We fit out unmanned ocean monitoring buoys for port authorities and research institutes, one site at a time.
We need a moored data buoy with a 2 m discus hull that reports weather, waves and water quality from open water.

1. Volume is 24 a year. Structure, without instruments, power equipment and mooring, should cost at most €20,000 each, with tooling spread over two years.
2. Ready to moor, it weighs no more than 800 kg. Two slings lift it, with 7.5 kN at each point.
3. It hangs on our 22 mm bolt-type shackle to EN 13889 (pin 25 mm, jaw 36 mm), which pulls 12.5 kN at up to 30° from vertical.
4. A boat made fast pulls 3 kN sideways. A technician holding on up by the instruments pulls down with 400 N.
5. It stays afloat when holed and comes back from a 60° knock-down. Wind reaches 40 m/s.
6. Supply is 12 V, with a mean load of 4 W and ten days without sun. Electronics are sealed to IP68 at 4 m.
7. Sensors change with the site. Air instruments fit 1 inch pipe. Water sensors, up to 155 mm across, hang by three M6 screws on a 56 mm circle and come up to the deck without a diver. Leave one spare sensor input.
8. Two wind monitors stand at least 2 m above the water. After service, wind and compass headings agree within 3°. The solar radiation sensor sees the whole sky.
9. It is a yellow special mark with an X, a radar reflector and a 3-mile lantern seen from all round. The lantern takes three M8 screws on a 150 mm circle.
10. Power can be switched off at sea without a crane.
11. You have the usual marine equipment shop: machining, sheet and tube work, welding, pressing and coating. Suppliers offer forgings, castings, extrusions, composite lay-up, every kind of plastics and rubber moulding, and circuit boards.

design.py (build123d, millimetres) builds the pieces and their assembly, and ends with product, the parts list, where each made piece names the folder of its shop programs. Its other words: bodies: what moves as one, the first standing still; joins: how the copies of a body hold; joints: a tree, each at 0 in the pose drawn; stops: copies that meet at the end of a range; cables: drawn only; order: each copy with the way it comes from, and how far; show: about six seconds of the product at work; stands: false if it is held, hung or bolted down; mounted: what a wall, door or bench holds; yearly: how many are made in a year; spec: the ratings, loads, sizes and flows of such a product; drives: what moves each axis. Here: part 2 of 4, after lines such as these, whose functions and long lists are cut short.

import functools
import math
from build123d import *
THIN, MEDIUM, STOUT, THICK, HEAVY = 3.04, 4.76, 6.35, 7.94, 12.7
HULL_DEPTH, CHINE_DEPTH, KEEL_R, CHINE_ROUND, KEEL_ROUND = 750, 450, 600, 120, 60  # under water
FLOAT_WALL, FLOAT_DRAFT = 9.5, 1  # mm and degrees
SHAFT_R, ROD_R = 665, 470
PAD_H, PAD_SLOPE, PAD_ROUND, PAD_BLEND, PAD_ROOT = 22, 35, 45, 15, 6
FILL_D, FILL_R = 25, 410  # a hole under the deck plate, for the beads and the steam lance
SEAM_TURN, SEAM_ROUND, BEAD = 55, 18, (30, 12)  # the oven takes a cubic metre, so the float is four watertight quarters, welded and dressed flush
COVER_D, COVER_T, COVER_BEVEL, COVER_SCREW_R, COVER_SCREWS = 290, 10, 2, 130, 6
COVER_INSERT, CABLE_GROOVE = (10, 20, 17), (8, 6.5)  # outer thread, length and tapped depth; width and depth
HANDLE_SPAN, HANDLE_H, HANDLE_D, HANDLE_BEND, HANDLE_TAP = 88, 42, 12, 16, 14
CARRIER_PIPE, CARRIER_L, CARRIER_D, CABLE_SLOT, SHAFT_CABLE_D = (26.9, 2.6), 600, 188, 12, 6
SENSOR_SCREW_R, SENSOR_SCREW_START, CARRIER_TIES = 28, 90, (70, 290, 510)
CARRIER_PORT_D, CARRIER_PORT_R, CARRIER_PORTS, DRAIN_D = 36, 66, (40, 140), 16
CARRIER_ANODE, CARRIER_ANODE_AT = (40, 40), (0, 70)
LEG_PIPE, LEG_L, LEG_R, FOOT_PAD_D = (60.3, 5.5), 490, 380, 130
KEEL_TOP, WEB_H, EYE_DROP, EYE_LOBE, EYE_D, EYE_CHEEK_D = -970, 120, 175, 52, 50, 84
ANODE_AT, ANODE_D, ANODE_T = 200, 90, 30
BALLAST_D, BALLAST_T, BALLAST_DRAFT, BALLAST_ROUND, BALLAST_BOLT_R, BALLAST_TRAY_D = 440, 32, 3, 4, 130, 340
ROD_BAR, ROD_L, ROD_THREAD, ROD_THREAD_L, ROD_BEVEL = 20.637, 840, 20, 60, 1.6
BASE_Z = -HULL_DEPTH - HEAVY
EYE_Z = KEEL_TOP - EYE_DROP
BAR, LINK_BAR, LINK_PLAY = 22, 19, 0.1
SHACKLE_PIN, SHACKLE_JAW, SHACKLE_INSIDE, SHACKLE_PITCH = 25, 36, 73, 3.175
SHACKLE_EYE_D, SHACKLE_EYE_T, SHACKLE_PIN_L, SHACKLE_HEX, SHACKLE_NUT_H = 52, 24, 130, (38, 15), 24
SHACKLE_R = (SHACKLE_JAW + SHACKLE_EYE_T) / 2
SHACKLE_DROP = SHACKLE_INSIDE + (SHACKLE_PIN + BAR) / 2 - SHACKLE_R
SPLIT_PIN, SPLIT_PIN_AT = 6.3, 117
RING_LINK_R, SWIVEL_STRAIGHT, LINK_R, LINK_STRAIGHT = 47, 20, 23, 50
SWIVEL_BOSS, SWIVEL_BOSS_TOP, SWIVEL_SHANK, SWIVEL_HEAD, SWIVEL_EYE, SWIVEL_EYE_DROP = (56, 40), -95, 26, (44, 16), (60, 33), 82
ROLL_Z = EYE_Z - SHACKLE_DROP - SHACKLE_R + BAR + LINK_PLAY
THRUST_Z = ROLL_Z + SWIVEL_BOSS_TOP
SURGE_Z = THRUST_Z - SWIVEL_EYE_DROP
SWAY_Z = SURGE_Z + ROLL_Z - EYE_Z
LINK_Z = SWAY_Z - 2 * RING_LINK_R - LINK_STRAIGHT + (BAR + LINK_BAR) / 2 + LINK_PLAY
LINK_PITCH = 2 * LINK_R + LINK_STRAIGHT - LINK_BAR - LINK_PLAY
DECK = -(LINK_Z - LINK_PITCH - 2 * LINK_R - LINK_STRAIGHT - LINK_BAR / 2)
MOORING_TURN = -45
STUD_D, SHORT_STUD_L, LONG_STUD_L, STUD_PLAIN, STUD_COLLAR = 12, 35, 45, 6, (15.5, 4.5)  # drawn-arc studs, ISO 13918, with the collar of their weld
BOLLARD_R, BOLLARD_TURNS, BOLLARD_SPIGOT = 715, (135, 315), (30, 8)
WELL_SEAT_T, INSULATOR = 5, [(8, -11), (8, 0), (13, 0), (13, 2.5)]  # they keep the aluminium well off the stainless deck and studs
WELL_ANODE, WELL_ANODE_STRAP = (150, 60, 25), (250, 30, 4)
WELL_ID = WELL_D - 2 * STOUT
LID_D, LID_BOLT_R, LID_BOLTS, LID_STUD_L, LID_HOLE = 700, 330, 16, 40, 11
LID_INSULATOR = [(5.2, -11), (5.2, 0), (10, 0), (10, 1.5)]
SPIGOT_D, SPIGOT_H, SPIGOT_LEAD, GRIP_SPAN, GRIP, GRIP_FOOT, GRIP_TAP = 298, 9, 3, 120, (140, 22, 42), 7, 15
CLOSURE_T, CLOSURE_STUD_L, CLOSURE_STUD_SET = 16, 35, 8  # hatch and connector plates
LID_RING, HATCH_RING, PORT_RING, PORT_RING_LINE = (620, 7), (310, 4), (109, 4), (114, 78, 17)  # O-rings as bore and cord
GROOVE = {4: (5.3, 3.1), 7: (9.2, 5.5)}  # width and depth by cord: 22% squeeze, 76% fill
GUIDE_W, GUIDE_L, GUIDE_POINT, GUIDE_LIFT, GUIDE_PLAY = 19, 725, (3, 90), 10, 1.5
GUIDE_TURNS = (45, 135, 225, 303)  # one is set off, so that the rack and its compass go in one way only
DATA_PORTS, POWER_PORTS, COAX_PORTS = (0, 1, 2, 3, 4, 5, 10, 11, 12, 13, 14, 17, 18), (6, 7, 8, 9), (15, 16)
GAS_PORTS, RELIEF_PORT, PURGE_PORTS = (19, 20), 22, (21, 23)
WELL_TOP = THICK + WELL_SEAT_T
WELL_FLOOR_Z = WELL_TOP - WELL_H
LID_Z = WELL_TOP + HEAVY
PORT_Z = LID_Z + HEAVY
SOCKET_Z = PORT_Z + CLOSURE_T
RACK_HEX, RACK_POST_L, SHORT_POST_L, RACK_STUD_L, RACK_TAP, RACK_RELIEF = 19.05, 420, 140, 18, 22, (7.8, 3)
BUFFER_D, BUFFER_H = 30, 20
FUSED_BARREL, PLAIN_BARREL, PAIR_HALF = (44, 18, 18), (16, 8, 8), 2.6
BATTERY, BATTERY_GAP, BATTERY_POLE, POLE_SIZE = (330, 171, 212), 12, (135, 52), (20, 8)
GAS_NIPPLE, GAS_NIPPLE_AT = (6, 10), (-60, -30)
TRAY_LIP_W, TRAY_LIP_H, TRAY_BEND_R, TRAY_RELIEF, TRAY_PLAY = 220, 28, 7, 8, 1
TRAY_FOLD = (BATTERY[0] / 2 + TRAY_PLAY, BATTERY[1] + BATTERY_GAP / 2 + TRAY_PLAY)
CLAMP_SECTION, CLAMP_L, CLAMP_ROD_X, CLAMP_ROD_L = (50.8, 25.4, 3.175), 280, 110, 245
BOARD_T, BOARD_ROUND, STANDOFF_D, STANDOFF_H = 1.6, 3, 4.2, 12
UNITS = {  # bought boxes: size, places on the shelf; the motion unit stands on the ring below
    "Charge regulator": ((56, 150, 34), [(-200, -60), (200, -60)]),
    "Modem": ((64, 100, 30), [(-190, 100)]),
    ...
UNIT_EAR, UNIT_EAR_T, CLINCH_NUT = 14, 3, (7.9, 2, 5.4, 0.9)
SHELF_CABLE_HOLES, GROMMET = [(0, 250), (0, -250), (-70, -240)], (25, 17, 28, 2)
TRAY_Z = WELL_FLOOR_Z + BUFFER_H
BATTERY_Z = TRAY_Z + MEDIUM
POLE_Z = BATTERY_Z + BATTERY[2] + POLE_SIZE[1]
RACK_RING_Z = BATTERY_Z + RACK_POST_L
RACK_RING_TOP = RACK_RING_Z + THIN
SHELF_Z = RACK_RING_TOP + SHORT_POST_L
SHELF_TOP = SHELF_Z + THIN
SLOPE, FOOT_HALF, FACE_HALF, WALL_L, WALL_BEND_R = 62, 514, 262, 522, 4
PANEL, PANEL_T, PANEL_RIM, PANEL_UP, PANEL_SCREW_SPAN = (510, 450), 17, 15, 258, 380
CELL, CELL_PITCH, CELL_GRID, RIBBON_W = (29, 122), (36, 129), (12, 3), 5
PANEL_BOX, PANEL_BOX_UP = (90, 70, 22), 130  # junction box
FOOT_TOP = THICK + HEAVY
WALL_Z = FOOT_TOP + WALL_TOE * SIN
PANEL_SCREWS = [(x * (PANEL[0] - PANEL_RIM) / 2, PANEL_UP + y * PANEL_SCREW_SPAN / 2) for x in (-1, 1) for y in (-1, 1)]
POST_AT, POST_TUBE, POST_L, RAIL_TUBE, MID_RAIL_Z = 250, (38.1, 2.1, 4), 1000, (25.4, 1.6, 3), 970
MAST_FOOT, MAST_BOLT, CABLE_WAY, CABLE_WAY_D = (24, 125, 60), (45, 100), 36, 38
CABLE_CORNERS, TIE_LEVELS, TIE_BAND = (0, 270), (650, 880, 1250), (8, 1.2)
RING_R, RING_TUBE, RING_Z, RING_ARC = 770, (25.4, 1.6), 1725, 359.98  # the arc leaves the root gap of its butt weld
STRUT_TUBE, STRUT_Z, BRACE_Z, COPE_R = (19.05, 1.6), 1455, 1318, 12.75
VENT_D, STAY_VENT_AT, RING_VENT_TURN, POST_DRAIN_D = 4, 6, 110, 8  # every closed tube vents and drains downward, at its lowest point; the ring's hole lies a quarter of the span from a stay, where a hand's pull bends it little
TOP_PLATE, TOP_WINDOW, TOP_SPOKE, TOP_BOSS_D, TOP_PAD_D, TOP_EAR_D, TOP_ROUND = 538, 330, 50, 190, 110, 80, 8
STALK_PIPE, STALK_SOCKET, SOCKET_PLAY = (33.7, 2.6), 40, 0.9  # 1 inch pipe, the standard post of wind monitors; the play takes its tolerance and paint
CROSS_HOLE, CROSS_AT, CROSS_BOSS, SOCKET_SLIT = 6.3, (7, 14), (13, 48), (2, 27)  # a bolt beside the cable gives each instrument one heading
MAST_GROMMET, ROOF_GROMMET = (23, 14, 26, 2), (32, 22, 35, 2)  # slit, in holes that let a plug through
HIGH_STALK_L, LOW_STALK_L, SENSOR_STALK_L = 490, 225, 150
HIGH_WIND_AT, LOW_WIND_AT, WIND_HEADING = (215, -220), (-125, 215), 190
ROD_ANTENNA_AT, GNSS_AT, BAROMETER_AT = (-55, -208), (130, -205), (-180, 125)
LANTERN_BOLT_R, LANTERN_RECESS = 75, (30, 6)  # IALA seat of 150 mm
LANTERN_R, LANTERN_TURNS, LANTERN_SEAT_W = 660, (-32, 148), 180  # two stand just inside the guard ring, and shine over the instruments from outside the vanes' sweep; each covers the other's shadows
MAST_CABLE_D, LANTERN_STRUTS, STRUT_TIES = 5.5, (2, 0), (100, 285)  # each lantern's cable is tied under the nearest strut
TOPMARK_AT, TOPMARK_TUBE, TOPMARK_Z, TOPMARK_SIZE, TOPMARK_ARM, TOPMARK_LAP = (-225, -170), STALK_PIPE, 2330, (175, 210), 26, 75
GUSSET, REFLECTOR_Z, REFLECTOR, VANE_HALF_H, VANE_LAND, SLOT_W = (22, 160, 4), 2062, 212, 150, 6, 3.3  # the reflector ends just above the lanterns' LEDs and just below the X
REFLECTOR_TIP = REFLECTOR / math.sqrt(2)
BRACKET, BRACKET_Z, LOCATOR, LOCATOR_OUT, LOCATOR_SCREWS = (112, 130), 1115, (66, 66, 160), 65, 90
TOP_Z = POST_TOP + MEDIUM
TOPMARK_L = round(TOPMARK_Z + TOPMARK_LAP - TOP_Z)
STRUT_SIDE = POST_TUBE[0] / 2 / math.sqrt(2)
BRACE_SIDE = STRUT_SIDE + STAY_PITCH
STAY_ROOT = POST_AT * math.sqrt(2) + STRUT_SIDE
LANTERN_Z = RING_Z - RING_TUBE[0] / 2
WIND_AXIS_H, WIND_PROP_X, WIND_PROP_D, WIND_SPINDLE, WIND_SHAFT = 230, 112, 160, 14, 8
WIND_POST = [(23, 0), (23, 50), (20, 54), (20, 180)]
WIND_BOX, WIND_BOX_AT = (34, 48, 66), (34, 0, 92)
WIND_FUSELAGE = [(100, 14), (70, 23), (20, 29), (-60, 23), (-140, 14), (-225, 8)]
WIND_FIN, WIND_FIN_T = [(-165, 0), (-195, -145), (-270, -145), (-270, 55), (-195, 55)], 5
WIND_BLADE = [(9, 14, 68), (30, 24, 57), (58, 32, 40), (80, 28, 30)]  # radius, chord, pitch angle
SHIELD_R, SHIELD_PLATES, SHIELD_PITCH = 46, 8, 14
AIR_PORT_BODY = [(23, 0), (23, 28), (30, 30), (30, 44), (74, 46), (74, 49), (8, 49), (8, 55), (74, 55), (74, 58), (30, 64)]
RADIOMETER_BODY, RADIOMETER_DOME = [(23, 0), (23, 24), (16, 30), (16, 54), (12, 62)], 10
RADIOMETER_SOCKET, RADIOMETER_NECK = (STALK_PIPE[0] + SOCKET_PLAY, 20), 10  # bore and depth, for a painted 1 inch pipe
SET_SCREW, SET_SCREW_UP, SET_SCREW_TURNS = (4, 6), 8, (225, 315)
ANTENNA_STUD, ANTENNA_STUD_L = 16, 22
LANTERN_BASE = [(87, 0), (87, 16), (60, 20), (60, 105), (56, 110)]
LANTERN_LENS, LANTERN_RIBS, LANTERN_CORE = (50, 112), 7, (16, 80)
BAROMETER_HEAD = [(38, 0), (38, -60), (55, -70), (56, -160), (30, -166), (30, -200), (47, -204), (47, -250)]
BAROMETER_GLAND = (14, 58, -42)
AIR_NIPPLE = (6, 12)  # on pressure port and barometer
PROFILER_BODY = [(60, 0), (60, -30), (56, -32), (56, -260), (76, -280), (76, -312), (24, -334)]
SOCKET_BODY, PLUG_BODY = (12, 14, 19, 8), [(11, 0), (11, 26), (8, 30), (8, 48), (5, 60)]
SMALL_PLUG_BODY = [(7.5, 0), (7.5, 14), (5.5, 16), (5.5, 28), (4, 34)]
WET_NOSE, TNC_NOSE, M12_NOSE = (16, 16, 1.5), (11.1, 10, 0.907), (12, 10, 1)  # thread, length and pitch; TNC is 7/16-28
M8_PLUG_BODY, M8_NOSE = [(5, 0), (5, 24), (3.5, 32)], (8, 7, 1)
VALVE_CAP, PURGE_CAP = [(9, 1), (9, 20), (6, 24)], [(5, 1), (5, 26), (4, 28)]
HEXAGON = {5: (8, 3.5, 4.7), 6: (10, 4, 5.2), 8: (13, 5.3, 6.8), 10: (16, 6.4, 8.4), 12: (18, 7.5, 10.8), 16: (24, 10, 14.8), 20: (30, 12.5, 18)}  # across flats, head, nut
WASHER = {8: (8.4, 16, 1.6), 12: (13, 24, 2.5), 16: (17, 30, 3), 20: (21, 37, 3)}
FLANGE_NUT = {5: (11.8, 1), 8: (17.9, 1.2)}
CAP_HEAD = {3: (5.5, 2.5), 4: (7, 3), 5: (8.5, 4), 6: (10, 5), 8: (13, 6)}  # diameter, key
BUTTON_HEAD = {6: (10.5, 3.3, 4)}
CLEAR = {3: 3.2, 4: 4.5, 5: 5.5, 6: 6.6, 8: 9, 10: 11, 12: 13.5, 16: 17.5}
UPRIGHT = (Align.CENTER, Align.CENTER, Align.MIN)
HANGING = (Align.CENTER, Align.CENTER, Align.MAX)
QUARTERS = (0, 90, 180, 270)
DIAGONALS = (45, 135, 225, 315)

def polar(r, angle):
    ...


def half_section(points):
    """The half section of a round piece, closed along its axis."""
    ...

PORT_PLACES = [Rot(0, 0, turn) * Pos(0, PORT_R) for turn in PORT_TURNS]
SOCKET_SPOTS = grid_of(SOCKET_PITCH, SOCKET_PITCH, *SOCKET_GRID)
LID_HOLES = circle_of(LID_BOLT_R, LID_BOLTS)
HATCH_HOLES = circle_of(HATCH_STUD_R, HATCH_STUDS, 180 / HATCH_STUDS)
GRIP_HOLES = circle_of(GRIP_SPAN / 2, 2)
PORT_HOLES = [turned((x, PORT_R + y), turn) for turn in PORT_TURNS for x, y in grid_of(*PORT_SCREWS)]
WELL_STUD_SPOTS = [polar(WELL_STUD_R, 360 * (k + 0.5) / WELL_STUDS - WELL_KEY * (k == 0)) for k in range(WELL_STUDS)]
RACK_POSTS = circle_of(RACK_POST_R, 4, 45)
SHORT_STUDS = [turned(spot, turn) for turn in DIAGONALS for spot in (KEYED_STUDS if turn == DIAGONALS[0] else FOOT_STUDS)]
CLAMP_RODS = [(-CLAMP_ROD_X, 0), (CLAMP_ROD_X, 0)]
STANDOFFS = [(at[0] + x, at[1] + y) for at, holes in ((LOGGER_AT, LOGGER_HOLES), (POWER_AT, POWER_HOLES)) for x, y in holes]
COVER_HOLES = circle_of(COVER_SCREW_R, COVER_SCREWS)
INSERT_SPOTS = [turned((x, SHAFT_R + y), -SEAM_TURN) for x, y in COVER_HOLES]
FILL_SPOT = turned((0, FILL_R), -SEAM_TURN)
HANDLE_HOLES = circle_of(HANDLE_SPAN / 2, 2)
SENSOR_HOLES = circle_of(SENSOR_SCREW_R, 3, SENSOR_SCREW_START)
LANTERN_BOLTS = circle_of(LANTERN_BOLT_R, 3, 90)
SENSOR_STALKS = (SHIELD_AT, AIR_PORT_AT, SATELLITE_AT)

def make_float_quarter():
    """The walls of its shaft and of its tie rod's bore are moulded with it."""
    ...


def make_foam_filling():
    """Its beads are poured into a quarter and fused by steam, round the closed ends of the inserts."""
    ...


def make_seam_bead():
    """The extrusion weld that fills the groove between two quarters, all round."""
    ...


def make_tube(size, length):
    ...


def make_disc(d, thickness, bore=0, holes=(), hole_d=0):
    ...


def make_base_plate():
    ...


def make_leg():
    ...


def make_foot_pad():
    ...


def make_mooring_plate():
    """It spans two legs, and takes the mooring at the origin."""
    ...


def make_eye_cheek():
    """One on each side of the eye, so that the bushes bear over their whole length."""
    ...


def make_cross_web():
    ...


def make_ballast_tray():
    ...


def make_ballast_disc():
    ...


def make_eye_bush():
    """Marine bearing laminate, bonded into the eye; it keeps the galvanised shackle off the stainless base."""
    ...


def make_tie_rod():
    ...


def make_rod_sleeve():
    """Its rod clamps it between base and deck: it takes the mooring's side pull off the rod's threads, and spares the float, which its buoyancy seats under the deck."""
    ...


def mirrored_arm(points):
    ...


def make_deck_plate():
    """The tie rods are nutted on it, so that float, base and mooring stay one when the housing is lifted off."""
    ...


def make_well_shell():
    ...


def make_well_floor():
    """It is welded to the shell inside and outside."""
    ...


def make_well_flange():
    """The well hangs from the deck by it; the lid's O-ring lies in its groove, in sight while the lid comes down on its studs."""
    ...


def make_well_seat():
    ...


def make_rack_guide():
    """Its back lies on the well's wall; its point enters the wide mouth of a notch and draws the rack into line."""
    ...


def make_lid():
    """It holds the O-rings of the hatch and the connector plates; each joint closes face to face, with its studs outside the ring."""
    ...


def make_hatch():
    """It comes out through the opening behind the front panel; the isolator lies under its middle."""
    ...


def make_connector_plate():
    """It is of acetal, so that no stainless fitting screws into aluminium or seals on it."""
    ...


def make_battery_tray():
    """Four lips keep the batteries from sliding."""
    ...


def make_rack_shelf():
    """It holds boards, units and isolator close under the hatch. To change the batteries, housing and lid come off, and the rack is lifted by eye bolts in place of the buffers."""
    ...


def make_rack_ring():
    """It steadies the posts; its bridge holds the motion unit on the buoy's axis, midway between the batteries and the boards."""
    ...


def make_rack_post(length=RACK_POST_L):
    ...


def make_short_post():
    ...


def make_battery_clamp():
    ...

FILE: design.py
def make_lantern_seat():
    """It laps under the guard ring, and is welded to it along both sides of the tube."""
    with BuildPart() as seat:
        with BuildSketch() as outline:
            Circle(LANTERN_SEAT_W / 2)
            Rectangle(LANTERN_SEAT_W, LANTERN_SEAT_W, align=(Align.CENTER, Align.MAX))
            with Locations((0, LANTERN_R)):
                Circle(RING_R + RING_TUBE[0] / 2, mode=Mode.INTERSECT)
            fillet(outline.vertices().group_by(Axis.Y)[0], TOP_ROUND)
            Circle(MAST_GROMMET[0] / 2, mode=Mode.SUBTRACT)
            with Locations(*LANTERN_BOLTS):
                Circle(CLEAR[8] / 2, mode=Mode.SUBTRACT)
        extrude(amount=MEDIUM)
    return seat.part


def stay_layout(foot_z, side):
    """A stay from a post's face to the ring, which it meets at side from the diagonal: its rise and skew, its length to the ring's centre line, and the face's normal as the stay sees it."""
    out, across = math.sqrt(RING_R**2 - side**2) - STAY_ROOT, side - STRUT_SIDE
    run, skew = math.hypot(out, across), math.degrees(math.atan2(across, out))
    rise = math.degrees(math.atan2(RING_Z - foot_z, run))
    level, up = polar(1, rise)
    return rise, skew, math.hypot(run, RING_Z - foot_z), (level, -up, math.tan(math.radians(45 - skew)))


def make_stay(foot_z, side):
    """Along X: mitred to the post at one end, coped to the ring at the other."""
    _, _, length, normal = stay_layout(foot_z, side)
    d, wall = STRUT_TUBE
    with BuildPart() as stay:
        with BuildSketch(Plane.YZ.offset(-2 * d)):
            Circle(d / 2)
            Circle(d / 2 - wall, mode=Mode.SUBTRACT)
        extrude(amount=length + 2 * d - COPE_R + d / 4)
        split(bisect_by=Plane((0, 0, 0), z_dir=normal))
        with Locations((length, 0, 0)):
            Cylinder(COPE_R, 2 * d, mode=Mode.SUBTRACT)
        with Locations(Pos(STAY_VENT_AT, -d / 2, 0) * Rot(90, 0, 0)):
            Hole(VENT_D / 2, 2 * wall)
    return stay.part


def make_ring_strut():
    return make_stay(STRUT_Z, STRUT_SIDE)


def make_ring_brace():
    return make_stay(BRACE_Z, BRACE_SIDE)


def make_stalk(length):
    with BuildPart() as stalk:
        add(make_tube(STALK_PIPE, length))
        with Locations(Pos(0, CROSS_AT[0], length - STALK_SOCKET + CROSS_AT[1]) * Rot(0, 90, 0)):
            Hole(CROSS_HOLE / 2)
    return stalk.part


def make_high_stalk():
    return make_stalk(HIGH_STALK_L)


def make_low_stalk():
    return make_stalk(LOW_STALK_L)


def make_sensor_stalk():
    return make_stalk(SENSOR_STALK_L)


def make_topmark_stalk():
    return make_tube(TOPMARK_TUBE, TOPMARK_L)


def make_topmark():
    """The yellow X of a special mark."""
    with BuildPart() as mark:
        with BuildSketch():
            for side in (-1, 1):
                RectangleRounded(math.hypot(*TOPMARK_SIZE), TOPMARK_ARM, 3, rotation=side * math.degrees(math.atan2(TOPMARK_SIZE[1], TOPMARK_SIZE[0])))
        extrude(amount=THIN)
    return mark.part


def make_topmark_gusset():
    width, height, land = GUSSET
    with BuildPart() as gusset:
        with BuildSketch():
            Polygon((0, 0), (width, 0), (width, land), (land, height), (0, height), align=None)
        extrude(amount=THIN)
    return gusset.part


def make_reflector_plate():
    with BuildPart() as plate:
        with BuildSketch():
            Rectangle(REFLECTOR, REFLECTOR)
            Circle(TOPMARK_TUBE[0] / 2 + 0.15, mode=Mode.SUBTRACT)
            with PolarLocations(REFLECTOR_TIP / 2, 4, 45):
                Rectangle(REFLECTOR, SLOT_W, align=(Align.MIN, Align.CENTER), mode=Mode.SUBTRACT)
        extrude(amount=THIN)
    return plate.part


def make_reflector_vane():
    """Four of them slot into the plate and make eight radar corners."""
    root = TOPMARK_TUBE[0] / 2
    with BuildPart() as vane:
        with BuildSketch():
            Polygon(*mirrored_arm([(root, VANE_HALF_H), (root + VANE_LAND, VANE_HALF_H), (REFLECTOR_TIP, VANE_LAND)]), align=None)
            Rectangle(REFLECTOR_TIP + 0.2, SLOT_W, mode=Mode.SUBTRACT)
        extrude(amount=THIN)
    return vane.part


def make_locator_bracket():
    with BuildPart() as bracket:
        with BuildSketch() as outline:
            Rectangle(*BRACKET, align=(Align.MIN, Align.CENTER))
            fillet(outline.vertices().group_by(Axis.X)[-1], TOP_ROUND)
            with Locations((LOCATOR_OUT, 0)), GridLocations(0, LOCATOR_SCREWS, 1, 2):
                Circle(CLEAR[6] / 2, mode=Mode.SUBTRACT)
        extrude(amount=THIN)
    return bracket.part


# Shafts


def make_shaft_cover():
    with BuildPart() as cover:
        Cylinder(COVER_D / 2, COVER_T, align=UPRIGHT)
        chamfer(cover.edges().sort_by(Axis.Z)[-1], COVER_BEVEL)
        with Locations(*COVER_HOLES, *HANDLE_HOLES):
            Hole(CLEAR[6] / 2)
        with BuildSketch():  # the sensor's cable leaves under the cover, toward the housing
            with Locations((0, -SENSOR_SCREW_R - COVER_D / 4)):
                SlotCenterToCenter(COVER_D / 2, CABLE_GROOVE[0], rotation=90)
        extrude(amount=CABLE_GROOVE[1], mode=Mode.SUBTRACT)
    return cover.part


def make_carrier_pipe():
    return make_tube(CARRIER_PIPE, CARRIER_L)


def make_carrier_disc():
    """One is screwed through the cover to its handle; the other centres the sensor in the shaft, and carries an anode."""
    with BuildPart() as disc:
        with BuildSketch():
            Circle(CARRIER_D / 2)
            Circle(DRAIN_D / 2, mode=Mode.SUBTRACT)
            with Locations((0, -SENSOR_SCREW_R - CARRIER_D / 4)):
                SlotCenterToCenter(CARRIER_D / 2, CABLE_SLOT, rotation=90, mode=Mode.SUBTRACT)
            for spots, d in (([polar(CARRIER_PORT_R, turn) for turn in CARRIER_PORTS], CARRIER_PORT_D), ([*SENSOR_HOLES, *HANDLE_HOLES, CARRIER_ANODE_AT], CLEAR[6])):
                with Locations(*spots):
                    Circle(d / 2, mode=Mode.SUBTRACT)
        extrude(amount=MEDIUM)
    return disc.part


# Bought: fasteners


def hexagon(across):
    with BuildSketch() as outline:
        RegularPolygon(across / 2, 6, major_radius=False)
    return outline.sketch


def make_bolt(d, length, head=None):
    across, height = (head or HEXAGON[d])[:2]
    with BuildPart() as bolt:
        extrude(hexagon(across), amount=height)
        Cylinder(d / 2, length, align=HANGING)
    return bolt.part


def make_cap_screw(d, length):
    head, key = CAP_HEAD[d]
    with BuildPart() as screw:
        Cylinder(head / 2, d, align=UPRIGHT)
        Cylinder(d / 2, length, align=HANGING)
        extrude(Pos(0, 0, d) * hexagon(key), amount=-0.55 * d, mode=Mode.SUBTRACT)
    return screw.part


def make_button_screw(d, length):
    head, height, key = BUTTON_HEAD[d]
    with BuildPart() as screw:
        revolve(half_section([(d / 2, -length), (d / 2, 0), (head / 2, 0), (head / 2, 0.15 * height), (0.41 * head, 0.65 * height), (0.25 * head, height)]), Axis.Z)
        extrude(Pos(0, 0, height) * hexagon(key), amount=-0.6 * height, mode=Mode.SUBTRACT)
    return screw.part


def make_set_screw(d, length):
    with BuildPart() as screw:
        Cylinder(d / 2, length, align=HANGING)
        chamfer(screw.edges().sort_by(Axis.Z)[0], 0.12 * d)
        extrude(hexagon(d / 2), amount=-0.6 * d, mode=Mode.SUBTRACT)
    return screw.part


def make_stud(d, length):
    return make_round([(d / 2, 0), (d / 2, -length)])


def make_weld_stud(length):
    collar, height = STUD_COLLAR
    return make_round([(collar / 2, 0), (collar / 2, height / 2), (STUD_D / 2, height), (STUD_D / 2, length - 1), (STUD_D / 2 - 1, length)])


def make_nut(d, across, height, collar=0):
    with BuildPart() as nut:
        extrude(hexagon(across), amount=height)
        if collar:
            revolve(half_section([(0.47 * across, height), (0.4 * across, height + collar)]), Axis.Z)
        Hole(d / 2)
    return nut.part


def make_lock_nut(d):
    return make_nut(d, HEXAGON[d][0], HEXAGON[d][2], 0.3 * d)


def make_flange_nut(d):
    with BuildPart() as nut:
        add(make_disc(*FLANGE_NUT[d], d))
        with Locations((0, 0, FLANGE_NUT[d][1])):
            add(make_lock_nut(d))
    return nut.part


def make_washer(d):
    return make_disc(WASHER[d][1], WASHER[d][2], WASHER[d][0])


def make_round(profile, bore=None):
    """A round bought piece; bore: the diameter, start and end of a hole on its axis."""
    with BuildPart() as piece:
        revolve(half_section(profile), Axis.Z)
        if bore:
            revolve(half_section([(bore[0] / 2, bore[1]), (bore[0] / 2, bore[2])]), Axis.Z, mode=Mode.SUBTRACT)
    return piece.part


def make_grommet(size, panel):
    hole, bore, lip, height = size
    return make_round([(lip / 2, -height), (lip / 2, 0), (hole / 2, 0), (hole / 2, panel), (lip / 2, panel), (lip / 2, panel + height)], (bore, -height, panel + height))


def make_clinch_nut():
    body, height, shank, depth = CLINCH_NUT
    return make_round([(shank / 2, -depth), (shank / 2, 0), (body / 2, 0), (body / 2, height)], (4, -depth, height))


def make_o_ring(ring):
    with BuildPart() as seal:
        Torus((ring[0] + ring[1]) / 2, ring[1] / 2)
    return seal.part


def make_connector_seal():
    """An O-ring, as it lies in its oblong groove."""
    with BuildSketch() as line:
        RectangleRounded(*PORT_RING_LINE)
    path = line.wire()
    with BuildPart() as seal:
        with BuildSketch(Plane(path @ 0, z_dir=path % 0)):
            Circle(PORT_RING[1] / 2)
        sweep(path=path)
    return seal.part


def make_well_anode():
    with BuildPart() as anode:
        Box(*WELL_ANODE_STRAP, align=HANGING)
        with BuildSketch():
            RectangleRounded(*WELL_ANODE[:2], 20)
        extrude(amount=-WELL_ANODE[2], taper=10)
    return anode.part


def make_cover_insert():
    d, length, depth = COVER_INSERT
    return make_round([(d / 2, 0), (d / 2, -length)], (6, 0, -depth))


def make_cover_handle():
    top = HANDLE_H - HANDLE_D / 2
    with BuildPart() as handle:
        with BuildLine(Plane.XZ) as path:
            FilletPolyline((-HANDLE_SPAN / 2, 0), (-HANDLE_SPAN / 2, top), (HANDLE_SPAN / 2, top), (HANDLE_SPAN / 2, 0), radius=HANDLE_BEND)
        with BuildSketch():
            with Locations((-HANDLE_SPAN / 2, 0)):
                Circle(HANDLE_D / 2)
        sweep(path=path.line)
        with Locations(*HANDLE_HOLES):
            Cylinder(6 / 2, HANDLE_TAP, align=UPRIGHT, mode=Mode.SUBTRACT)
    return handle.part


def make_hatch_grip():
    length, width, height = GRIP
    with BuildPart() as grip:
        with BuildSketch(Plane.XZ) as side:
            Rectangle(length, height, align=(Align.CENTER, Align.MIN))
            fillet(side.vertices().group_by(Axis.Y)[-1], width)
            RectangleRounded(2 * GRIP_SPAN - length, 2 * height - width, width / 2, mode=Mode.SUBTRACT)
        extrude(amount=width / 2, both=True)
        with Locations(*[(*spot, height) for spot in GRIP_HOLES]):
            CounterBoreHole(CLEAR[6] / 2, 5.5, height - GRIP_FOOT)
    return grip.part


def make_tube_tie(tube, cable_d):
    r, cable_r = tube[0] / 2, cable_d / 2
    with BuildPart() as tie:
        with BuildSketch(mode=Mode.PRIVATE) as inside:
            Circle(r)
            with Locations((0, -r - cable_r)):
                Circle(cable_r)
            lean = math.degrees(math.asin((r - cable_r) / (r + cable_r)))
            (x0, y0), (x1, y1) = polar(r, -lean), polar(cable_r, -lean)
            Polygon((-x0, y0), (-x1, y1 - r - cable_r), (x1, y1 - r - cable_r), (x0, y0), align=None)
        with BuildSketch():
            add(inside.sketch)
            offset(amount=TIE_BAND[1])
            add(inside.sketch, mode=Mode.SUBTRACT)
        extrude(amount=TIE_BAND[0])
    return tie.part


def make_carrier_tie():
    return make_tube_tie(CARRIER_PIPE, SHAFT_CABLE_D)


def make_strut_tie():
    return make_tube_tie(STRUT_TUBE, MAST_CABLE_D)


def make_cable_tie():
    h, far = POST_TUBE[0] / 2, CABLE_WAY + GROMMET[1] / 2 + 1
    with BuildPart() as tie:
        with BuildSketch(mode=Mode.PRIVATE) as inside:
            Polygon((h, h), (-h, h), (-far, 6 - CABLE_WAY), (-far, -far), (6 - CABLE_WAY, -far), (h, -h), align=None)
            fillet(inside.vertices(), POST_TUBE[2])
        with BuildSketch():
            add(inside.sketch)
            offset(amount=TIE_BAND[1])
            add(inside.sketch, mode=Mode.SUBTRACT)
        extrude(amount=TIE_BAND[0])
    return tie.part


# Bought: mooring


def make_link(bar, radius, straight):
    """It hangs in the YZ plane from the middle of its upper bar."""
    with BuildPart() as link:
        with BuildLine(Plane.YZ) as path:
            CenterArc((0, -radius), radius, 0, 180)
            Line((-radius, -radius), (-radius, -radius - straight))
            CenterArc((0, -radius - straight), radius, 180, 180)
            Line((radius, -radius - straight), (radius, -radius))
        with BuildSketch(Plane.XY.offset(-radius)):
            with Locations((0, radius)):
                Circle(bar / 2)
        sweep(path=path.line)
    return link.part


def make_riding_chain():
    """Its end link and the first two links."""
    with BuildPart() as chain:
        add(make_link(BAR, RING_LINK_R, LINK_STRAIGHT))
        with Locations(*(Pos(0, 0, LINK_Z - SWAY_Z - k * LINK_PITCH) * Rot(0, 0, 90 * (1 - k)) for k in (0, 1))):
            add(make_link(LINK_BAR, LINK_R, LINK_STRAIGHT))
    return chain.part


def make_shackle():
    with BuildPart() as shackle:
        with BuildLine(Plane.XZ) as path:
            Line((-SHACKLE_R, 0), (-SHACKLE_R, -SHACKLE_DROP))
            CenterArc((0, -SHACKLE_DROP), SHACKLE_R, 180, 180)
            Line((SHACKLE_R, -SHACKLE_DROP), (SHACKLE_R, 0))
        with BuildSketch():
            with Locations((-SHACKLE_R, 0)):
                Circle(BAR / 2)
        sweep(path=path.line)
        with GridLocations(2 * SHACKLE_R, 0, 2, 1):
            Cylinder(SHACKLE_EYE_D / 2, SHACKLE_EYE_T, rotation=(0, 90, 0))
        Cylinder(SHACKLE_PIN / 2 + 0.2, SHACKLE_PIN_L, rotation=(0, 90, 0), mode=Mode.SUBTRACT)
    return shackle.part


def make_shackle_bolt():
    with BuildPart() as bolt:
        add(make_bolt(SHACKLE_PIN, SHACKLE_PIN_L, SHACKLE_HEX))
        with Locations(Pos(0, 0, -SPLIT_PIN_AT) * Rot(0, 90, 0)):
            Hole(SPLIT_PIN / 2)
    return bolt.part

def make_split_pin():
    """As fitted, with its legs bent apart behind the bolt."""
    wire = (SPLIT_PIN - 0.5) / 2
    with BuildPart() as pin:
        Cylinder(wire, SHACKLE_PIN + 2, align=HANGING)
        with Locations(Pos(0, 0, 5) * Rot(90, 0, 0)):
            Torus(1.5 * wire, wire / 2)
        with Locations(*(Pos(side, 0, -SHACKLE_PIN - 1.5) * Rot(0, -60 * side, 0) for side in (-1, 1))):
            Cylinder(wire / 2, 15, align=HANGING)
    return pin.part


def make_swivel_bow():
    with BuildPart() as bow:
        add(make_link(BAR, RING_LINK_R, SWIVEL_STRAIGHT))
        with Locations((0, 0, SWIVEL_BOSS_TOP)):
            Cylinder(SWIVEL_BOSS[0] / 2, SWIVEL_BOSS[1], align=HANGING)
            Cylinder(SWIVEL_SHANK / 2 + 0.2, SWIVEL_BOSS[1], align=HANGING, mode=Mode.SUBTRACT)
            Cylinder(SWIVEL_HEAD[0] / 2 + 1, SWIVEL_HEAD[1], align=UPRIGHT, mode=Mode.SUBTRACT)
    return bow.part


def make_swivel_eye():
    """The head of its shank bears on the bow's boss, at the origin."""
    head, shank, under = SWIVEL_HEAD[0] / 2, SWIVEL_SHANK / 2, -SWIVEL_BOSS[1] - 0.5
    with BuildPart() as eye:
        revolve(half_section([(head, SWIVEL_HEAD[1]), (head, 0), (shank, 0), (shank, under), (head, under), (head, under - 8), (shank + 3, under - 14), (shank + 3, under - 22)]), Axis.Z)
        with Locations(Pos(0, 0, -SWIVEL_EYE_DROP) * Rot(0, 90, 0)):
            Cylinder(SWIVEL_EYE[0] / 2, SWIVEL_EYE[1])
            Hole(SHACKLE_PIN / 2 + 0.2)
    return eye.part


# Bought: supply and electronics


def make_battery():
    with BuildPart() as battery:
        with BuildSketch():
            RectangleRounded(*BATTERY[:2], 8)
        extrude(amount=BATTERY[2])
        with Locations(*[(side * BATTERY_POLE[0], BATTERY_POLE[1], BATTERY[2] + POLE_SIZE[1]) for side in (-1, 1)]):
            Cylinder(POLE_SIZE[0] / 2, POLE_SIZE[1], align=HANGING)
            Hole(8 / 2, 14)
        with Locations((*GAS_NIPPLE_AT, BATTERY[2])):  # all of its cells' valves blow off through it
            Cylinder(GAS_NIPPLE[0] / 2, GAS_NIPPLE[1], align=UPRIGHT)
    return battery.part


def make_battery_lug(barrel):
    """A ring lug with its barrel along -X; the plus one carries the fuse."""
    with BuildPart() as lug:
        with BuildSketch():
            with Locations((-10, 0)):
                SlotCenterToCenter(20, 16)
            Circle(WASHER[8][0] / 2, mode=Mode.SUBTRACT)
        extrude(amount=2)
        with Locations((-18, 0, 0)):
            Box(*barrel, align=(Align.MAX, Align.CENTER, Align.MIN))
    return lug.part


def make_unit(name):
    """A sealed box, screwed down by two ears."""
    size = UNITS[name][0]
    with BuildPart() as unit:
        with BuildSketch():
            RectangleRounded(*size[:2], 6)
        extrude(amount=size[2])
        chamfer(unit.edges().group_by(Axis.Z)[-1], 2)
        with BuildSketch():
            RectangleRounded(2 * UNIT_EAR, size[1] + 2 * UNIT_EAR, 6)
            with GridLocations(0, size[1] + UNIT_EAR, 1, 2):
                Circle(CLEAR[4] / 2, mode=Mode.SUBTRACT)
        extrude(amount=UNIT_EAR_T)
        if name == "Isolator":
            with Locations((0, 0, size[2])):
                Hole(5.05, 20)
    return unit.part


def make_isolator_knob():
    with BuildPart() as knob:
        revolve(half_section([(5, -20), (5, 0.1), (20, 0.1), (20, 6)]), Axis.Z)
        with BuildSketch(Plane.XY.offset(6)):
            SlotOverall(40, 10)
        extrude(amount=16)
    return knob.part


def make_leak_sensor():
    with BuildPart() as sensor:
        Box(40, 12, 24, align=(Align.CENTER, Align.MAX, Align.MIN))
        with Locations((-10, -6), (10, -6)):  # its probes end just over the floor of the well
            Cylinder(1.5, 27, align=HANGING)
    return sensor.part


def make_fitting(profile):
    """It is screwed into a connector plate, and seals by an O-ring under its hexagon."""
    thread, tail, across, height = SOCKET_BODY
    with BuildPart() as fitting:
        extrude(hexagon(across), amount=height)
        revolve(half_section([(thread / 2, -tail), (thread / 2, 1), *profile]), Axis.Z)
    return fitting.part


def make_socket(nose):
    return make_fitting([(nose[0] / 2, 1), (nose[0] / 2, SOCKET_BODY[3] + nose[1])])


def make_plug(profile, nose):
    return make_round(profile, (nose[0], 0, nose[1]))


def make_panel_frame():
    with BuildPart() as frame:
        with BuildSketch():
            with Locations((0, PANEL_UP)):
                Rectangle(*PANEL)
                Rectangle(PANEL[0] - 2 * PANEL_RIM, PANEL[1] - 2 * PANEL_RIM, mode=Mode.SUBTRACT)
        extrude(amount=PANEL_T)
        with Locations(*[(x, y, PANEL_T) for x, y in PANEL_SCREWS]):
            CounterBoreHole(CLEAR[6] / 2, 5.75, 2)
    return frame.part


def make_panel_laminate():
    with BuildPart() as laminate:
        with Locations((0, PANEL_UP, PANEL_T - 2)):
            Box(PANEL[0] - 2 * PANEL_RIM, PANEL[1] - 2 * PANEL_RIM, 4, align=HANGING)
        with Locations((0, PANEL_UP + PANEL_BOX_UP, PANEL_T - 6)):
            Box(*PANEL_BOX, align=HANGING)
    return laminate.part


def make_panel_cells():
    with BuildPart() as cells:
        with BuildSketch(Plane.XY.offset(PANEL_T - 2)):
            with Locations((0, PANEL_UP)), GridLocations(*CELL_PITCH, *CELL_GRID):
                Rectangle(*CELL)
        extrude(amount=0.8)
    return cells.part


def make_panel_ribbons():
    with BuildPart() as ribbons:
        with BuildSketch(Plane.XY.offset(PANEL_T - 1.2)):
            with Locations((0, PANEL_UP)), GridLocations(0, CELL_PITCH[1], 1, CELL_GRID[1]), GridLocations(0, CELL_PITCH[1] / 3, 1, 2):
                Rectangle(CELL_PITCH[0] * CELL_GRID[0], RIBBON_W)
        extrude(amount=0.6)
    return ribbons.part


# Bought: instruments

CROSS_PLACE = Pos(0, *CROSS_AT) * Rot(0, 90, 0)
SET_SCREW_PLACES = [Rot(0, 0, turn) * Pos(0, 0, SET_SCREW_UP) * Rot(0, 90, 0) for turn in SET_SCREW_TURNS]


def make_socketed(profile):
    """An instrument that is set on a 1 inch pipe; a bolt through both keys it, keeps it on and draws its slit socket tight."""
    with BuildPart() as body:
        revolve(half_section(profile), Axis.Z)
        with Locations(CROSS_PLACE):
            Cylinder(CROSS_BOSS[0] / 2, CROSS_BOSS[1])
            Cylinder(CROSS_HOLE / 2, CROSS_BOSS[1], mode=Mode.SUBTRACT)
        Cylinder((STALK_PIPE[0] + SOCKET_PLAY) / 2, STALK_SOCKET, align=UPRIGHT, mode=Mode.SUBTRACT)
        Box(SOCKET_SLIT[0], CROSS_BOSS[1], SOCKET_SLIT[1], align=UPRIGHT, mode=Mode.SUBTRACT)
    return body.part


def wind_spindle(play):
    """The vane's spindle, with the lands of its two bearings."""
    r, top = WIND_SPINDLE / 2 + play, WIND_POST[-1][1]
    return [(r, top), (r, top + 8 - play), (r + 4, top + 8 - play), (r + 4, top + 16 + play), (r, top + 16 + play), (r, top + 50 - play), (r + 4, top + 50 - play), (r + 4, top + 58 + play)]


def propeller_shaft(play):
    r = WIND_SHAFT / 2 + play
    return [(r + 3, -70 - play), (r + 3, -62 + play), (r, -62 + play), (r, -12)]


def make_wind_post():
    with BuildPart() as post:
        add(make_socketed(WIND_POST + wind_spindle(0)))
        with Locations(WIND_BOX_AT):
            Box(*WIND_BOX)
    return post.part


def make_wind_vane():
    top = WIND_POST[-1][1]
    with BuildPart() as vane:
        with BuildSketch(Plane.XY.offset(WIND_AXIS_H)):
            with BuildLine():
                side = Spline(*WIND_FUSELAGE)
                Polyline(side @ 1, (WIND_FUSELAGE[-1][0], 0), (WIND_FUSELAGE[0][0], 0), side @ 0)
            make_face()
        revolve(axis=Axis((0, 0, WIND_AXIS_H), (1, 0, 0)))
        with Locations((0, 0, top + 0.5)):
            Cylinder(22, WIND_AXIS_H - top, align=UPRIGHT)
        with BuildSketch(Plane.XZ) as fin:
            with Locations((0, WIND_AXIS_H)):
                Polygon(*WIND_FIN, align=None)
            fillet(fin.vertices(), 12)
        extrude(amount=WIND_FIN_T / 2, both=True)
        revolve(half_section(wind_spindle(0.04)), Axis.Z, mode=Mode.SUBTRACT)
        with Locations(Pos(WIND_PROP_X, 0, WIND_AXIS_H) * Rot(0, 90, 0)):
            add(make_round(propeller_shaft(0.04) + [(WIND_SHAFT / 2 + 0.04, 0)]), mode=Mode.SUBTRACT)
    return vane.part


def make_wind_propeller():
    with BuildPart() as propeller:
        revolve(half_section(propeller_shaft(0) + [(WIND_SHAFT / 2, -11.5), (14, -11.5), (14, 10), (10, 24), (3, 32)]), Axis.Z)
        with BuildPart(mode=Mode.PRIVATE) as blade:
            for radius, chord, pitch in WIND_BLADE:
                with BuildSketch(Plane.YZ.offset(radius * WIND_PROP_D / 2 / WIND_BLADE[-1][0])):
                    Rectangle(chord, 2, rotation=pitch)
            loft()
        with PolarLocations(0, 4, 45):
            add(blade.part)
    return propeller.part


def make_radiation_shield():
    start = 40
    plates = [p for z in range(start, start + SHIELD_PLATES * SHIELD_PITCH, SHIELD_PITCH) for p in ((34, z + 1), (SHIELD_R, z - 5), (SHIELD_R, z + 3), (34, z + 9))]
    top = plates[-1][1]
    return make_socketed([(23, 0), (23, 28), (34, 30), *plates, (34, top + 3), (SHIELD_R, top + 1), (SHIELD_R, top + 6), (14, top + 24)])


def make_pressure_port():
    """It takes the air's pressure between two plates, free of the wind's; the hose is pushed on before the port is set on its stalk."""
    with BuildPart() as port:
        add(make_socketed(AIR_PORT_BODY))
        with Locations((0, 0, STALK_SOCKET)):
            Cylinder(AIR_NIPPLE[0] / 2, AIR_NIPPLE[1], align=HANGING)
    return port.part


def make_radiometer():
    """It caps the topmark's stalk, and two set screws hold it; its connector stands out of the socket, and is plugged first."""
    with BuildPart() as body:
        revolve(half_section(RADIOMETER_BODY), Axis.Z)
        Cylinder(RADIOMETER_SOCKET[0] / 2, RADIOMETER_SOCKET[1], align=UPRIGHT, mode=Mode.SUBTRACT)
        with Locations(*SET_SCREW_PLACES):
            Cylinder(SET_SCREW[0] / 2, RADIOMETER_BODY[0][0] + 1, align=UPRIGHT, mode=Mode.SUBTRACT)
        Cylinder(RADIOMETER_NECK / 2, RADIOMETER_SOCKET[1], align=UPRIGHT)
        Cylinder(M8_NOSE[0] / 2, M8_NOSE[1], align=HANGING)
    return body.part


def make_radiometer_dome():
    with BuildPart() as dome:
        Sphere(RADIOMETER_DOME)
        split(bisect_by=Plane.XY)
    return dome.part


def make_antenna(profile, nose):
    """Its stud ends in a socket, which passes the plate and the nut; the lead is plugged on afterwards."""
    return make_round([(nose[0] / 2, -ANTENNA_STUD_L - nose[1]), (nose[0] / 2, -ANTENNA_STUD_L), (ANTENNA_STUD / 2, -ANTENNA_STUD_L), (ANTENNA_STUD / 2, 0), *profile])


def make_lantern_base():
    with BuildPart() as base:
        revolve(half_section(LANTERN_BASE), Axis.Z)
        with Locations(*LANTERN_BOLTS):
            Cylinder(8 / 2, 14, align=UPRIGHT, mode=Mode.SUBTRACT)
        Cylinder(LANTERN_RECESS[0] / 2, LANTERN_RECESS[1], align=UPRIGHT, mode=Mode.SUBTRACT)
    return base.part


def make_lantern_lens():
    r, height = LANTERN_LENS
    step = (height - 14) / LANTERN_RIBS
    ribs = [p for k in range(LANTERN_RIBS) for p in ((r, k * step), (r + 4, (k + 0.5) * step))]
    return make_round([*ribs, (r, height - 14), (r - 12, height - 4), (10, height)], (2 * r - 10, 0, height - 16))


def make_hung_sensor(profile):
    """It hangs by three tapped holes in its upper end."""
    with BuildPart() as sensor:
        revolve(half_section(profile), Axis.Z)
        with Locations(*SENSOR_HOLES):
            Hole(6 / 2, 14)
    return sensor.part


def make_barometer_head():
    d, reach, z = BAROMETER_GLAND
    with BuildPart() as head:
        add(make_hung_sensor(BAROMETER_HEAD))
        with Locations(Pos(0, 0, z) * Rot(0, 90, 0)):
            Cylinder(d / 2, reach, align=UPRIGHT)
        with Locations(Pos(0, 0, z) * Rot(90, 0, 0)):
            Cylinder(AIR_NIPPLE[0] / 2, BAROMETER_HEAD[0][0] + AIR_NIPPLE[1], align=UPRIGHT)
    return head.part


def make_locator():
    with BuildPart() as box:
        with BuildSketch():
            RectangleRounded(*LOCATOR[:2], 14)
        extrude(amount=LOCATOR[2] / 2, both=True)
        with Locations(Plane.YZ.offset(LOCATOR[0] / 2)), GridLocations(0, LOCATOR_SCREWS, 1, 2):
            Hole(6 / 2, 12)
    return box.part


def make_current_profiler():
    with BuildPart() as profiler:
        add(make_hung_sensor(PROFILER_BODY))
        for turn in DIAGONALS:  # four beams, 20 degrees off the axis; the inner two pass either side of the mooring
            with Locations(Rot(0, 0, turn) * Pos(47, 0, PROFILER_BODY[-1][1] + 12) * Rot(0, -20, 0)):
                Cylinder(22, 16)
    return profiler.part


def make_probe(profile, guard):
    """A probe whose cells stand inside a slotted guard."""
    r, end = profile[-1]
    with BuildPart() as probe:
        add(make_hung_sensor(profile))
        with Locations((0, 0, end)):
            Cylinder(r - 4, guard, align=UPRIGHT, mode=Mode.SUBTRACT)
        for turn in (0, 90):
            with BuildSketch(Plane.XZ.rotated((0, 0, turn))):
                with Locations((0, end + guard / 2)):
                    SlotOverall(guard - 20, 22, rotation=90)
            extrude(amount=2 * r, both=True, mode=Mode.SUBTRACT)
        with Locations((0, 0, end + guard)), PolarLocations(16, 3):
            Cylinder(8, 0.7 * guard, align=HANGING)
    return probe.part


# Places


def at(x=0, y=0, z=0):
    return Pos(x, y, DECK + z)


def about(turn, x=0, y=0, z=0):
    return Rot(0, 0, turn) * at(x, y, z)


def on_edge(thickness):
    """Stands a flat plate up in the XZ plane, centred on it."""
    return Rot(90, 0, 0) * Pos(0, 0, -thickness / 2)


def stay_place(turn, foot_z, side):
    rise, skew, _, _ = stay_layout(foot_z, side)
    return about(turn, STAY_ROOT, -STRUT_SIDE, foot_z) * Rot(0, 0, -skew) * Rot(90, 0, 0) * Rot(0, 0, rise)


FLIP, ALONG_X = Rot(180, 0, 0), Rot(0, 90, 0)
WALLS = [about(turn, 0, -FOOT_HALF, WALL_Z) * Rot(SLOPE, 0, 0) for turn in QUARTERS]
PANELS = [wall * Pos(0, 0, THIN) for wall in WALLS]
BOLLARDS = [about(turn, BOLLARD_R, 0, FOOT_TOP) for turn in BOLLARD_TURNS]
FLOATS = [about(SEAM_TURN + turn) for turn in QUARTERS]
SHAFTS = [about(turn, 0, SHAFT_R) for turn in QUARTERS]
WEBS = [about(turn, HEAVY / 2, 0, KEEL_TOP - WEB_H / 2) * on_edge(THICK) for turn in (MOORING_TURN, MOORING_TURN + 180)]
SHACKLES = [about(MOORING_TURN, z=z) for z in (EYE_Z, SURGE_Z)]
SHACKLE_FACE = SHACKLE_R + SHACKLE_EYE_T / 2
BATTERIES = [about(turn, 0, (BATTERY[1] + BATTERY_GAP) / 2, BATTERY_Z) for turn in (0, 180)]
POLES = [[battery * Pos(side * BATTERY_POLE[0], BATTERY_POLE[1], POLE_Z - BATTERY_Z) * Rot(0, 0, 90 - 90 * side) for battery in BATTERIES] for side in (1, -1)]
SOCKETS = [at(z=SOCKET_Z) * port * Pos(*spot) for port in PORT_PLACES for spot in SOCKET_SPOTS]
PLUGS = [socket * Pos(0, 0, SOCKET_BODY[3]) for socket in SOCKETS]
ANTENNA_PLUGS = [at(*spot, TOP_Z - ANTENNA_STUD_L) * FLIP for spot in (ROD_ANTENNA_AT, GNSS_AT)]
WIND_POSTS = [at(*spot, TOP_Z + length - STALK_SOCKET) for spot, length in ((HIGH_WIND_AT, HIGH_STALK_L), (LOW_WIND_AT, LOW_STALK_L))]
WIND_SEATS = [post * Rot(0, 0, 45) for post in WIND_POSTS]
VANES = [post * Rot(0, 0, WIND_HEADING) for post in WIND_POSTS]
PROPELLERS = [vane * Pos(WIND_PROP_X, 0, WIND_AXIS_H) * ALONG_X for vane in VANES]
SENSOR_SEATS = [at(*spot, TOP_Z + SENSOR_STALK_L - STALK_SOCKET) * Rot(0, 0, 90) for spot in SENSOR_STALKS]
CROSS_BOLTS = [seat * CROSS_PLACE for seat in WIND_SEATS + SENSOR_SEATS]
STRUTS = [stay_place(turn, STRUT_Z, STRUT_SIDE) for turn in DIAGONALS]
LANTERNS = [about(turn, 0, -LANTERN_R, LANTERN_Z) for turn in LANTERN_TURNS]
LANTERN_SEATS = [lantern * Pos(0, 0, -MEDIUM) for lantern in LANTERNS]
RADIOMETER_PLACE = at(*TOPMARK_AT, TOP_Z + TOPMARK_L - RADIOMETER_SOCKET[1])
RADIOMETER_PLUG = RADIOMETER_PLACE * FLIP
BRACKET_PLACE = at(POST_AT - RAIL_TUBE[0] / 2, POST_AT - POST_TUBE[0] / 2, BRACKET_Z) * Rot(0, 0, -90) * Rot(90, 0, 0) * Pos(0, 0, -THIN)
LOCATOR_PLACE = at(POST_AT - RAIL_TUBE[0] / 2 - LOCATOR[0] / 2, POST_AT - POST_TUBE[0] / 2 - LOCATOR_OUT, BRACKET_Z)
ISOLATOR_KNOB = at(*UNITS["Isolator"][1][0], SHELF_TOP + UNITS["Isolator"][0][2])
LEAK_SENSOR = at(0, -TRAY_FOLD[1] - TRAY_BEND_R - MEDIUM, BATTERY_Z + TRAY_BEND_R)


def stalk_under(seat, length):
    return seat * Pos(0, 0, STALK_SOCKET - length)


def placed(piece, places):
    return [place * piece for place in places]


if __name__ == "__main__":
    assembly = Compound(children=[
        about(MOORING_TURN, z=SWAY_Z) * make_riding_chain(),  # Riding chain-1
        *placed(make_shackle(), SHACKLES),  # Shackle
        *placed(make_shackle_bolt(), [place * ALONG_X * Pos(0, 0, SHACKLE_FACE) for place in SHACKLES]),  # Shackle bolt
        *placed(make_nut(SHACKLE_PIN, SHACKLE_HEX[0], SHACKLE_NUT_H), [place * ALONG_X * FLIP * Pos(0, 0, SHACKLE_FACE) for place in SHACKLES]),  # Shackle nut
        *placed(make_split_pin(), [place * Pos(SHACKLE_FACE - SPLIT_PIN_AT, 0, SHACKLE_PIN / 2) * Rot(0, 0, 90) for place in SHACKLES]),  # Split pin
        about(MOORING_TURN, z=THRUST_Z) * make_swivel_eye(),  # Swivel eye-1
        about(MOORING_TURN, z=ROLL_Z) * make_swivel_bow(),  # Swivel bow-1
        *placed(make_eye_bush(), [about(MOORING_TURN + turn, -HEAVY / 2 - STOUT, 0, EYE_Z) * ALONG_X for turn in (0, 180)]),  # Eye bush

        about(MOORING_TURN + 90, z=EYE_Z) * on_edge(HEAVY) * make_mooring_plate(),  # Mooring plate-1
        *placed(make_eye_cheek(), [about(MOORING_TURN + turn, HEAVY / 2, 0, EYE_Z) * ALONG_X for turn in (0, 180)]),  # Eye cheek
        *placed(make_cross_web(), WEBS),  # Cross web
        at(z=KEEL_TOP) * make_ballast_tray(),  # Ballast tray-1
        *placed(make_leg(), [about(turn, LEG_R, 0, BASE_Z - LEG_L) for turn in DIAGONALS]),  # Leg
        *placed(make_foot_pad(), [about(turn, LEG_R, 0, BASE_Z - LEG_L - THICK) for turn in DIAGONALS]),  # Foot pad
        at(z=BASE_Z) * make_base_plate(),  # Base plate-1
        *placed(make_ballast_disc(), [at(z=KEEL_TOP + MEDIUM + k * BALLAST_T) for k in (0, 1)]),  # Ballast disc
        *placed(make_bolt(16, 100), [about(turn, BALLAST_BOLT_R, 0, KEEL_TOP + MEDIUM + 2 * BALLAST_T) for turn in QUARTERS]),  # Ballast bolt
        *placed(make_lock_nut(16), [about(turn, BALLAST_BOLT_R, 0, KEEL_TOP) * FLIP for turn in QUARTERS]),  # Ballast nut
        *placed(make_disc(ANODE_D, ANODE_T, CLEAR[10]), [web * Pos(ANODE_AT, 0, z) for web in WEBS for z in (THICK, -ANODE_T)]),  # Anode
        *placed(make_bolt(10, 80), [web * Pos(ANODE_AT, 0, THICK + ANODE_T) for web in WEBS]),  # Anode bolt
        *placed(make_lock_nut(10), [web * Pos(ANODE_AT, 0, -ANODE_T) * FLIP for web in WEBS]),  # Anode nut

        *placed(make_float_quarter(), FLOATS),  # Float quarter
        *placed(make_foam_filling(), FLOATS),  # Foam filling
        *placed(make_seam_bead(), FLOATS),  # Seam bead
        *placed(make_disc(FILL_D, FLOAT_WALL), [quarter * Pos(*FILL_SPOT, -FLOAT_WALL) for quarter in FLOATS]),  # Fill plug
        *placed(make_cover_insert(), [quarter * Pos(*spot, PAD_H) for quarter in FLOATS for spot in INSERT_SPOTS]),  # Cover insert
        *placed(make_rod_sleeve(), [about(turn, ROD_R, 0, -HULL_DEPTH) for turn in DIAGONALS]),  # Rod sleeve
        *placed(make_tie_rod(), [about(turn, ROD_R, 0, (BASE_Z + THICK - ROD_L) / 2) for turn in DIAGONALS]),  # Tie rod
        *placed(make_washer(20), [about(turn, ROD_R, 0, z) for z in (BASE_Z - WASHER[20][2], THICK) for turn in DIAGONALS]),  # Rod washer
        *placed(make_lock_nut(20), [about(turn, ROD_R, 0, z) * way * Pos(0, 0, WASHER[20][2]) for z, way in ((BASE_Z, FLIP), (THICK, Rot())) for turn in DIAGONALS]),  # Rod nut

        at() * make_deck_plate(),  # Deck plate-1
        *placed(make_weld_stud(SHORT_STUD_L), [at(*spot, THICK) for spot in SHORT_STUDS]),  # Short stud
        *placed(make_weld_stud(LONG_STUD_L), [at(*spot, THICK) for spot in WELL_STUD_SPOTS]),  # Long stud
        at(z=THICK) * make_well_seat(),  # Well seat-1
        *placed(make_round(INSULATOR, (WASHER[12][0], INSULATOR[0][1], INSULATOR[-1][1])), [at(*spot, LID_Z) for spot in WELL_STUD_SPOTS]),  # Well insulator
        *placed(make_washer(12), [at(*spot, LID_Z + INSULATOR[-1][1]) for spot in WELL_STUD_SPOTS]),  # Well washer
        *placed(make_lock_nut(12), [at(*spot, LID_Z + INSULATOR[-1][1] + WASHER[12][2]) for spot in WELL_STUD_SPOTS]),  # Well nut
        at(z=WELL_FLOOR_Z) * make_well_shell(),  # Well shell-1
        at(z=WELL_FLOOR_Z - HEAVY) * make_well_floor(),  # Well floor-1
        at(z=WELL_FLOOR_Z - HEAVY) * make_well_anode(),  # Well anode-1
        at(z=WELL_TOP) * make_well_flange(),  # Well flange-1
        *placed(make_rack_guide(), [about(turn, WELL_ID / 2 - 0.02, 0, WELL_FLOOR_Z + GUIDE_LIFT) * on_edge(STOUT) for turn in GUIDE_TURNS]),  # Rack guide
        *placed(make_stud(8, LID_STUD_L), [at(*spot, WELL_TOP + LID_STUD_L) for spot in LID_HOLES]),  # Lid stud
        at(z=LID_Z - GROOVE[LID_RING[1]][1] / 2) * make_o_ring(LID_RING),  # Lid seal-1
        at(z=LID_Z) * make_lid(),  # Lid-1
        *placed(make_round(LID_INSULATOR, (WASHER[8][0], LID_INSULATOR[0][1], LID_INSULATOR[-1][1])), [at(*spot, PORT_Z) for spot in LID_HOLES]),  # Lid insulator
        *placed(make_flange_nut(8), [at(*spot, PORT_Z + LID_INSULATOR[-1][1]) for spot in LID_HOLES]),  # Lid nut
        at(z=PORT_Z - GROOVE[HATCH_RING[1]][1] / 2) * make_o_ring(HATCH_RING),  # Hatch seal-1
        at(z=PORT_Z) * make_hatch(),  # Hatch-1
        at(z=SOCKET_Z) * make_hatch_grip(),  # Hatch grip-1
        *placed(make_cap_screw(6, 20), [at(*spot, SOCKET_Z + GRIP_FOOT) for spot in GRIP_HOLES]),  # Grip screw
        *placed(make_connector_seal(), [at(z=PORT_Z - GROOVE[PORT_RING[1]][1] / 2) * port for port in PORT_PLACES]),  # Connector seal
        *placed(make_connector_plate(), [at(z=PORT_Z) * port for port in PORT_PLACES]),  # Connector plate
        *placed(make_stud(5, CLOSURE_STUD_L), [at(*spot, PORT_Z - CLOSURE_STUD_SET + CLOSURE_STUD_L) for spot in PORT_HOLES + HATCH_HOLES]),  # Closure stud
        *placed(make_flange_nut(5), [at(*spot, SOCKET_Z) for spot in PORT_HOLES + HATCH_HOLES]),  # Closure nut
        *placed(make_socket(WET_NOSE), [SOCKETS[k] for k in DATA_PORTS]),  # Bulkhead socket
        *placed(make_plug(PLUG_BODY, WET_NOSE), [PLUGS[k] for k in DATA_PORTS]),  # Cable plug
        *placed(make_socket(WET_NOSE), [SOCKETS[k] for k in POWER_PORTS]),  # Power socket
        *placed(make_plug(PLUG_BODY, WET_NOSE), [PLUGS[k] for k in POWER_PORTS]),  # Power plug
        *placed(make_socket(TNC_NOSE), [SOCKETS[k] for k in COAX_PORTS]),  # Coax socket
        *placed(make_plug(SMALL_PLUG_BODY, TNC_NOSE), [PLUGS[k] for k in COAX_PORTS] + ANTENNA_PLUGS[:1]),  # Coax plug
        *placed(make_fitting(VALVE_CAP), [SOCKETS[k] for k in GAS_PORTS]),  # Battery vent

        SOCKETS[RELIEF_PORT] * make_fitting(VALVE_CAP),  # Relief valve-1
        *placed(make_fitting(PURGE_CAP), [SOCKETS[k] for k in PURGE_PORTS]),  # Purge valve

        *placed(make_round([(BUFFER_D / 2, 0), (BUFFER_D / 2, BUFFER_H)], (10, 4, BUFFER_H)), [at(*spot, WELL_FLOOR_Z) for spot in RACK_POSTS]),  # Rack foot
        at(z=TRAY_Z) * make_battery_tray(),  # Battery tray-1
        *placed(make_rack_post(), [at(*spot, BATTERY_Z) for spot in RACK_POSTS]),  # Rack post
        *placed(make_short_post(), [at(*spot, z) for z in (RACK_RING_TOP, SHELF_TOP) for spot in RACK_POSTS]),  # Short post
        at(z=SHELF_Z) * make_rack_shelf(),  # Rack shelf-1
        at(z=RACK_RING_Z) * make_rack_ring(),  # Rack ring-1
        *placed(make_round([(5, -RACK_STUD_L), (5, 0), (BUFFER_D / 2, 0), (BUFFER_D / 2, BUFFER_H)]), [at(*spot, SHELF_TOP + SHORT_POST_L) for spot in RACK_POSTS]),  # Rack buffer
        *placed(make_battery(), BATTERIES),  # Battery
        at(z=BATTERY_Z + BATTERY[2]) * make_battery_clamp(),  # Battery clamp-1
        *placed(make_stud(8, CLAMP_ROD_L), [at(*spot, TRAY_Z - 12) * FLIP for spot in CLAMP_RODS]),  # Clamp rod
        *placed(make_lock_nut(8), [at(*spot, z) * way for z, way in ((TRAY_Z, FLIP), (BATTERY_Z + BATTERY[2] + CLAMP_SECTION[2], Rot())) for spot in CLAMP_RODS]),  # Clamp nut
        *placed(make_battery_lug(FUSED_BARREL), POLES[0]),  # Battery fuse
        *placed(make_battery_lug(PLAIN_BARREL), POLES[1]),  # Battery lug
        *placed(make_cap_screw(8, 12), [pole * Pos(0, 0, 2) for pole in POLES[0] + POLES[1]]),  # Pole screw
        LEAK_SENSOR * make_leak_sensor(),  # Leak sensor-1
        *placed(make_grommet(GROMMET, THIN), [at(*spot, z) for z in (SHELF_Z, RACK_RING_Z) for spot in SHELF_CABLE_HOLES]),  # Shelf grommet
        *placed(make_disc(STANDOFF_D, STANDOFF_H, 3), [at(*spot, SHELF_Z) for spot in STANDOFFS]),  # Standoff
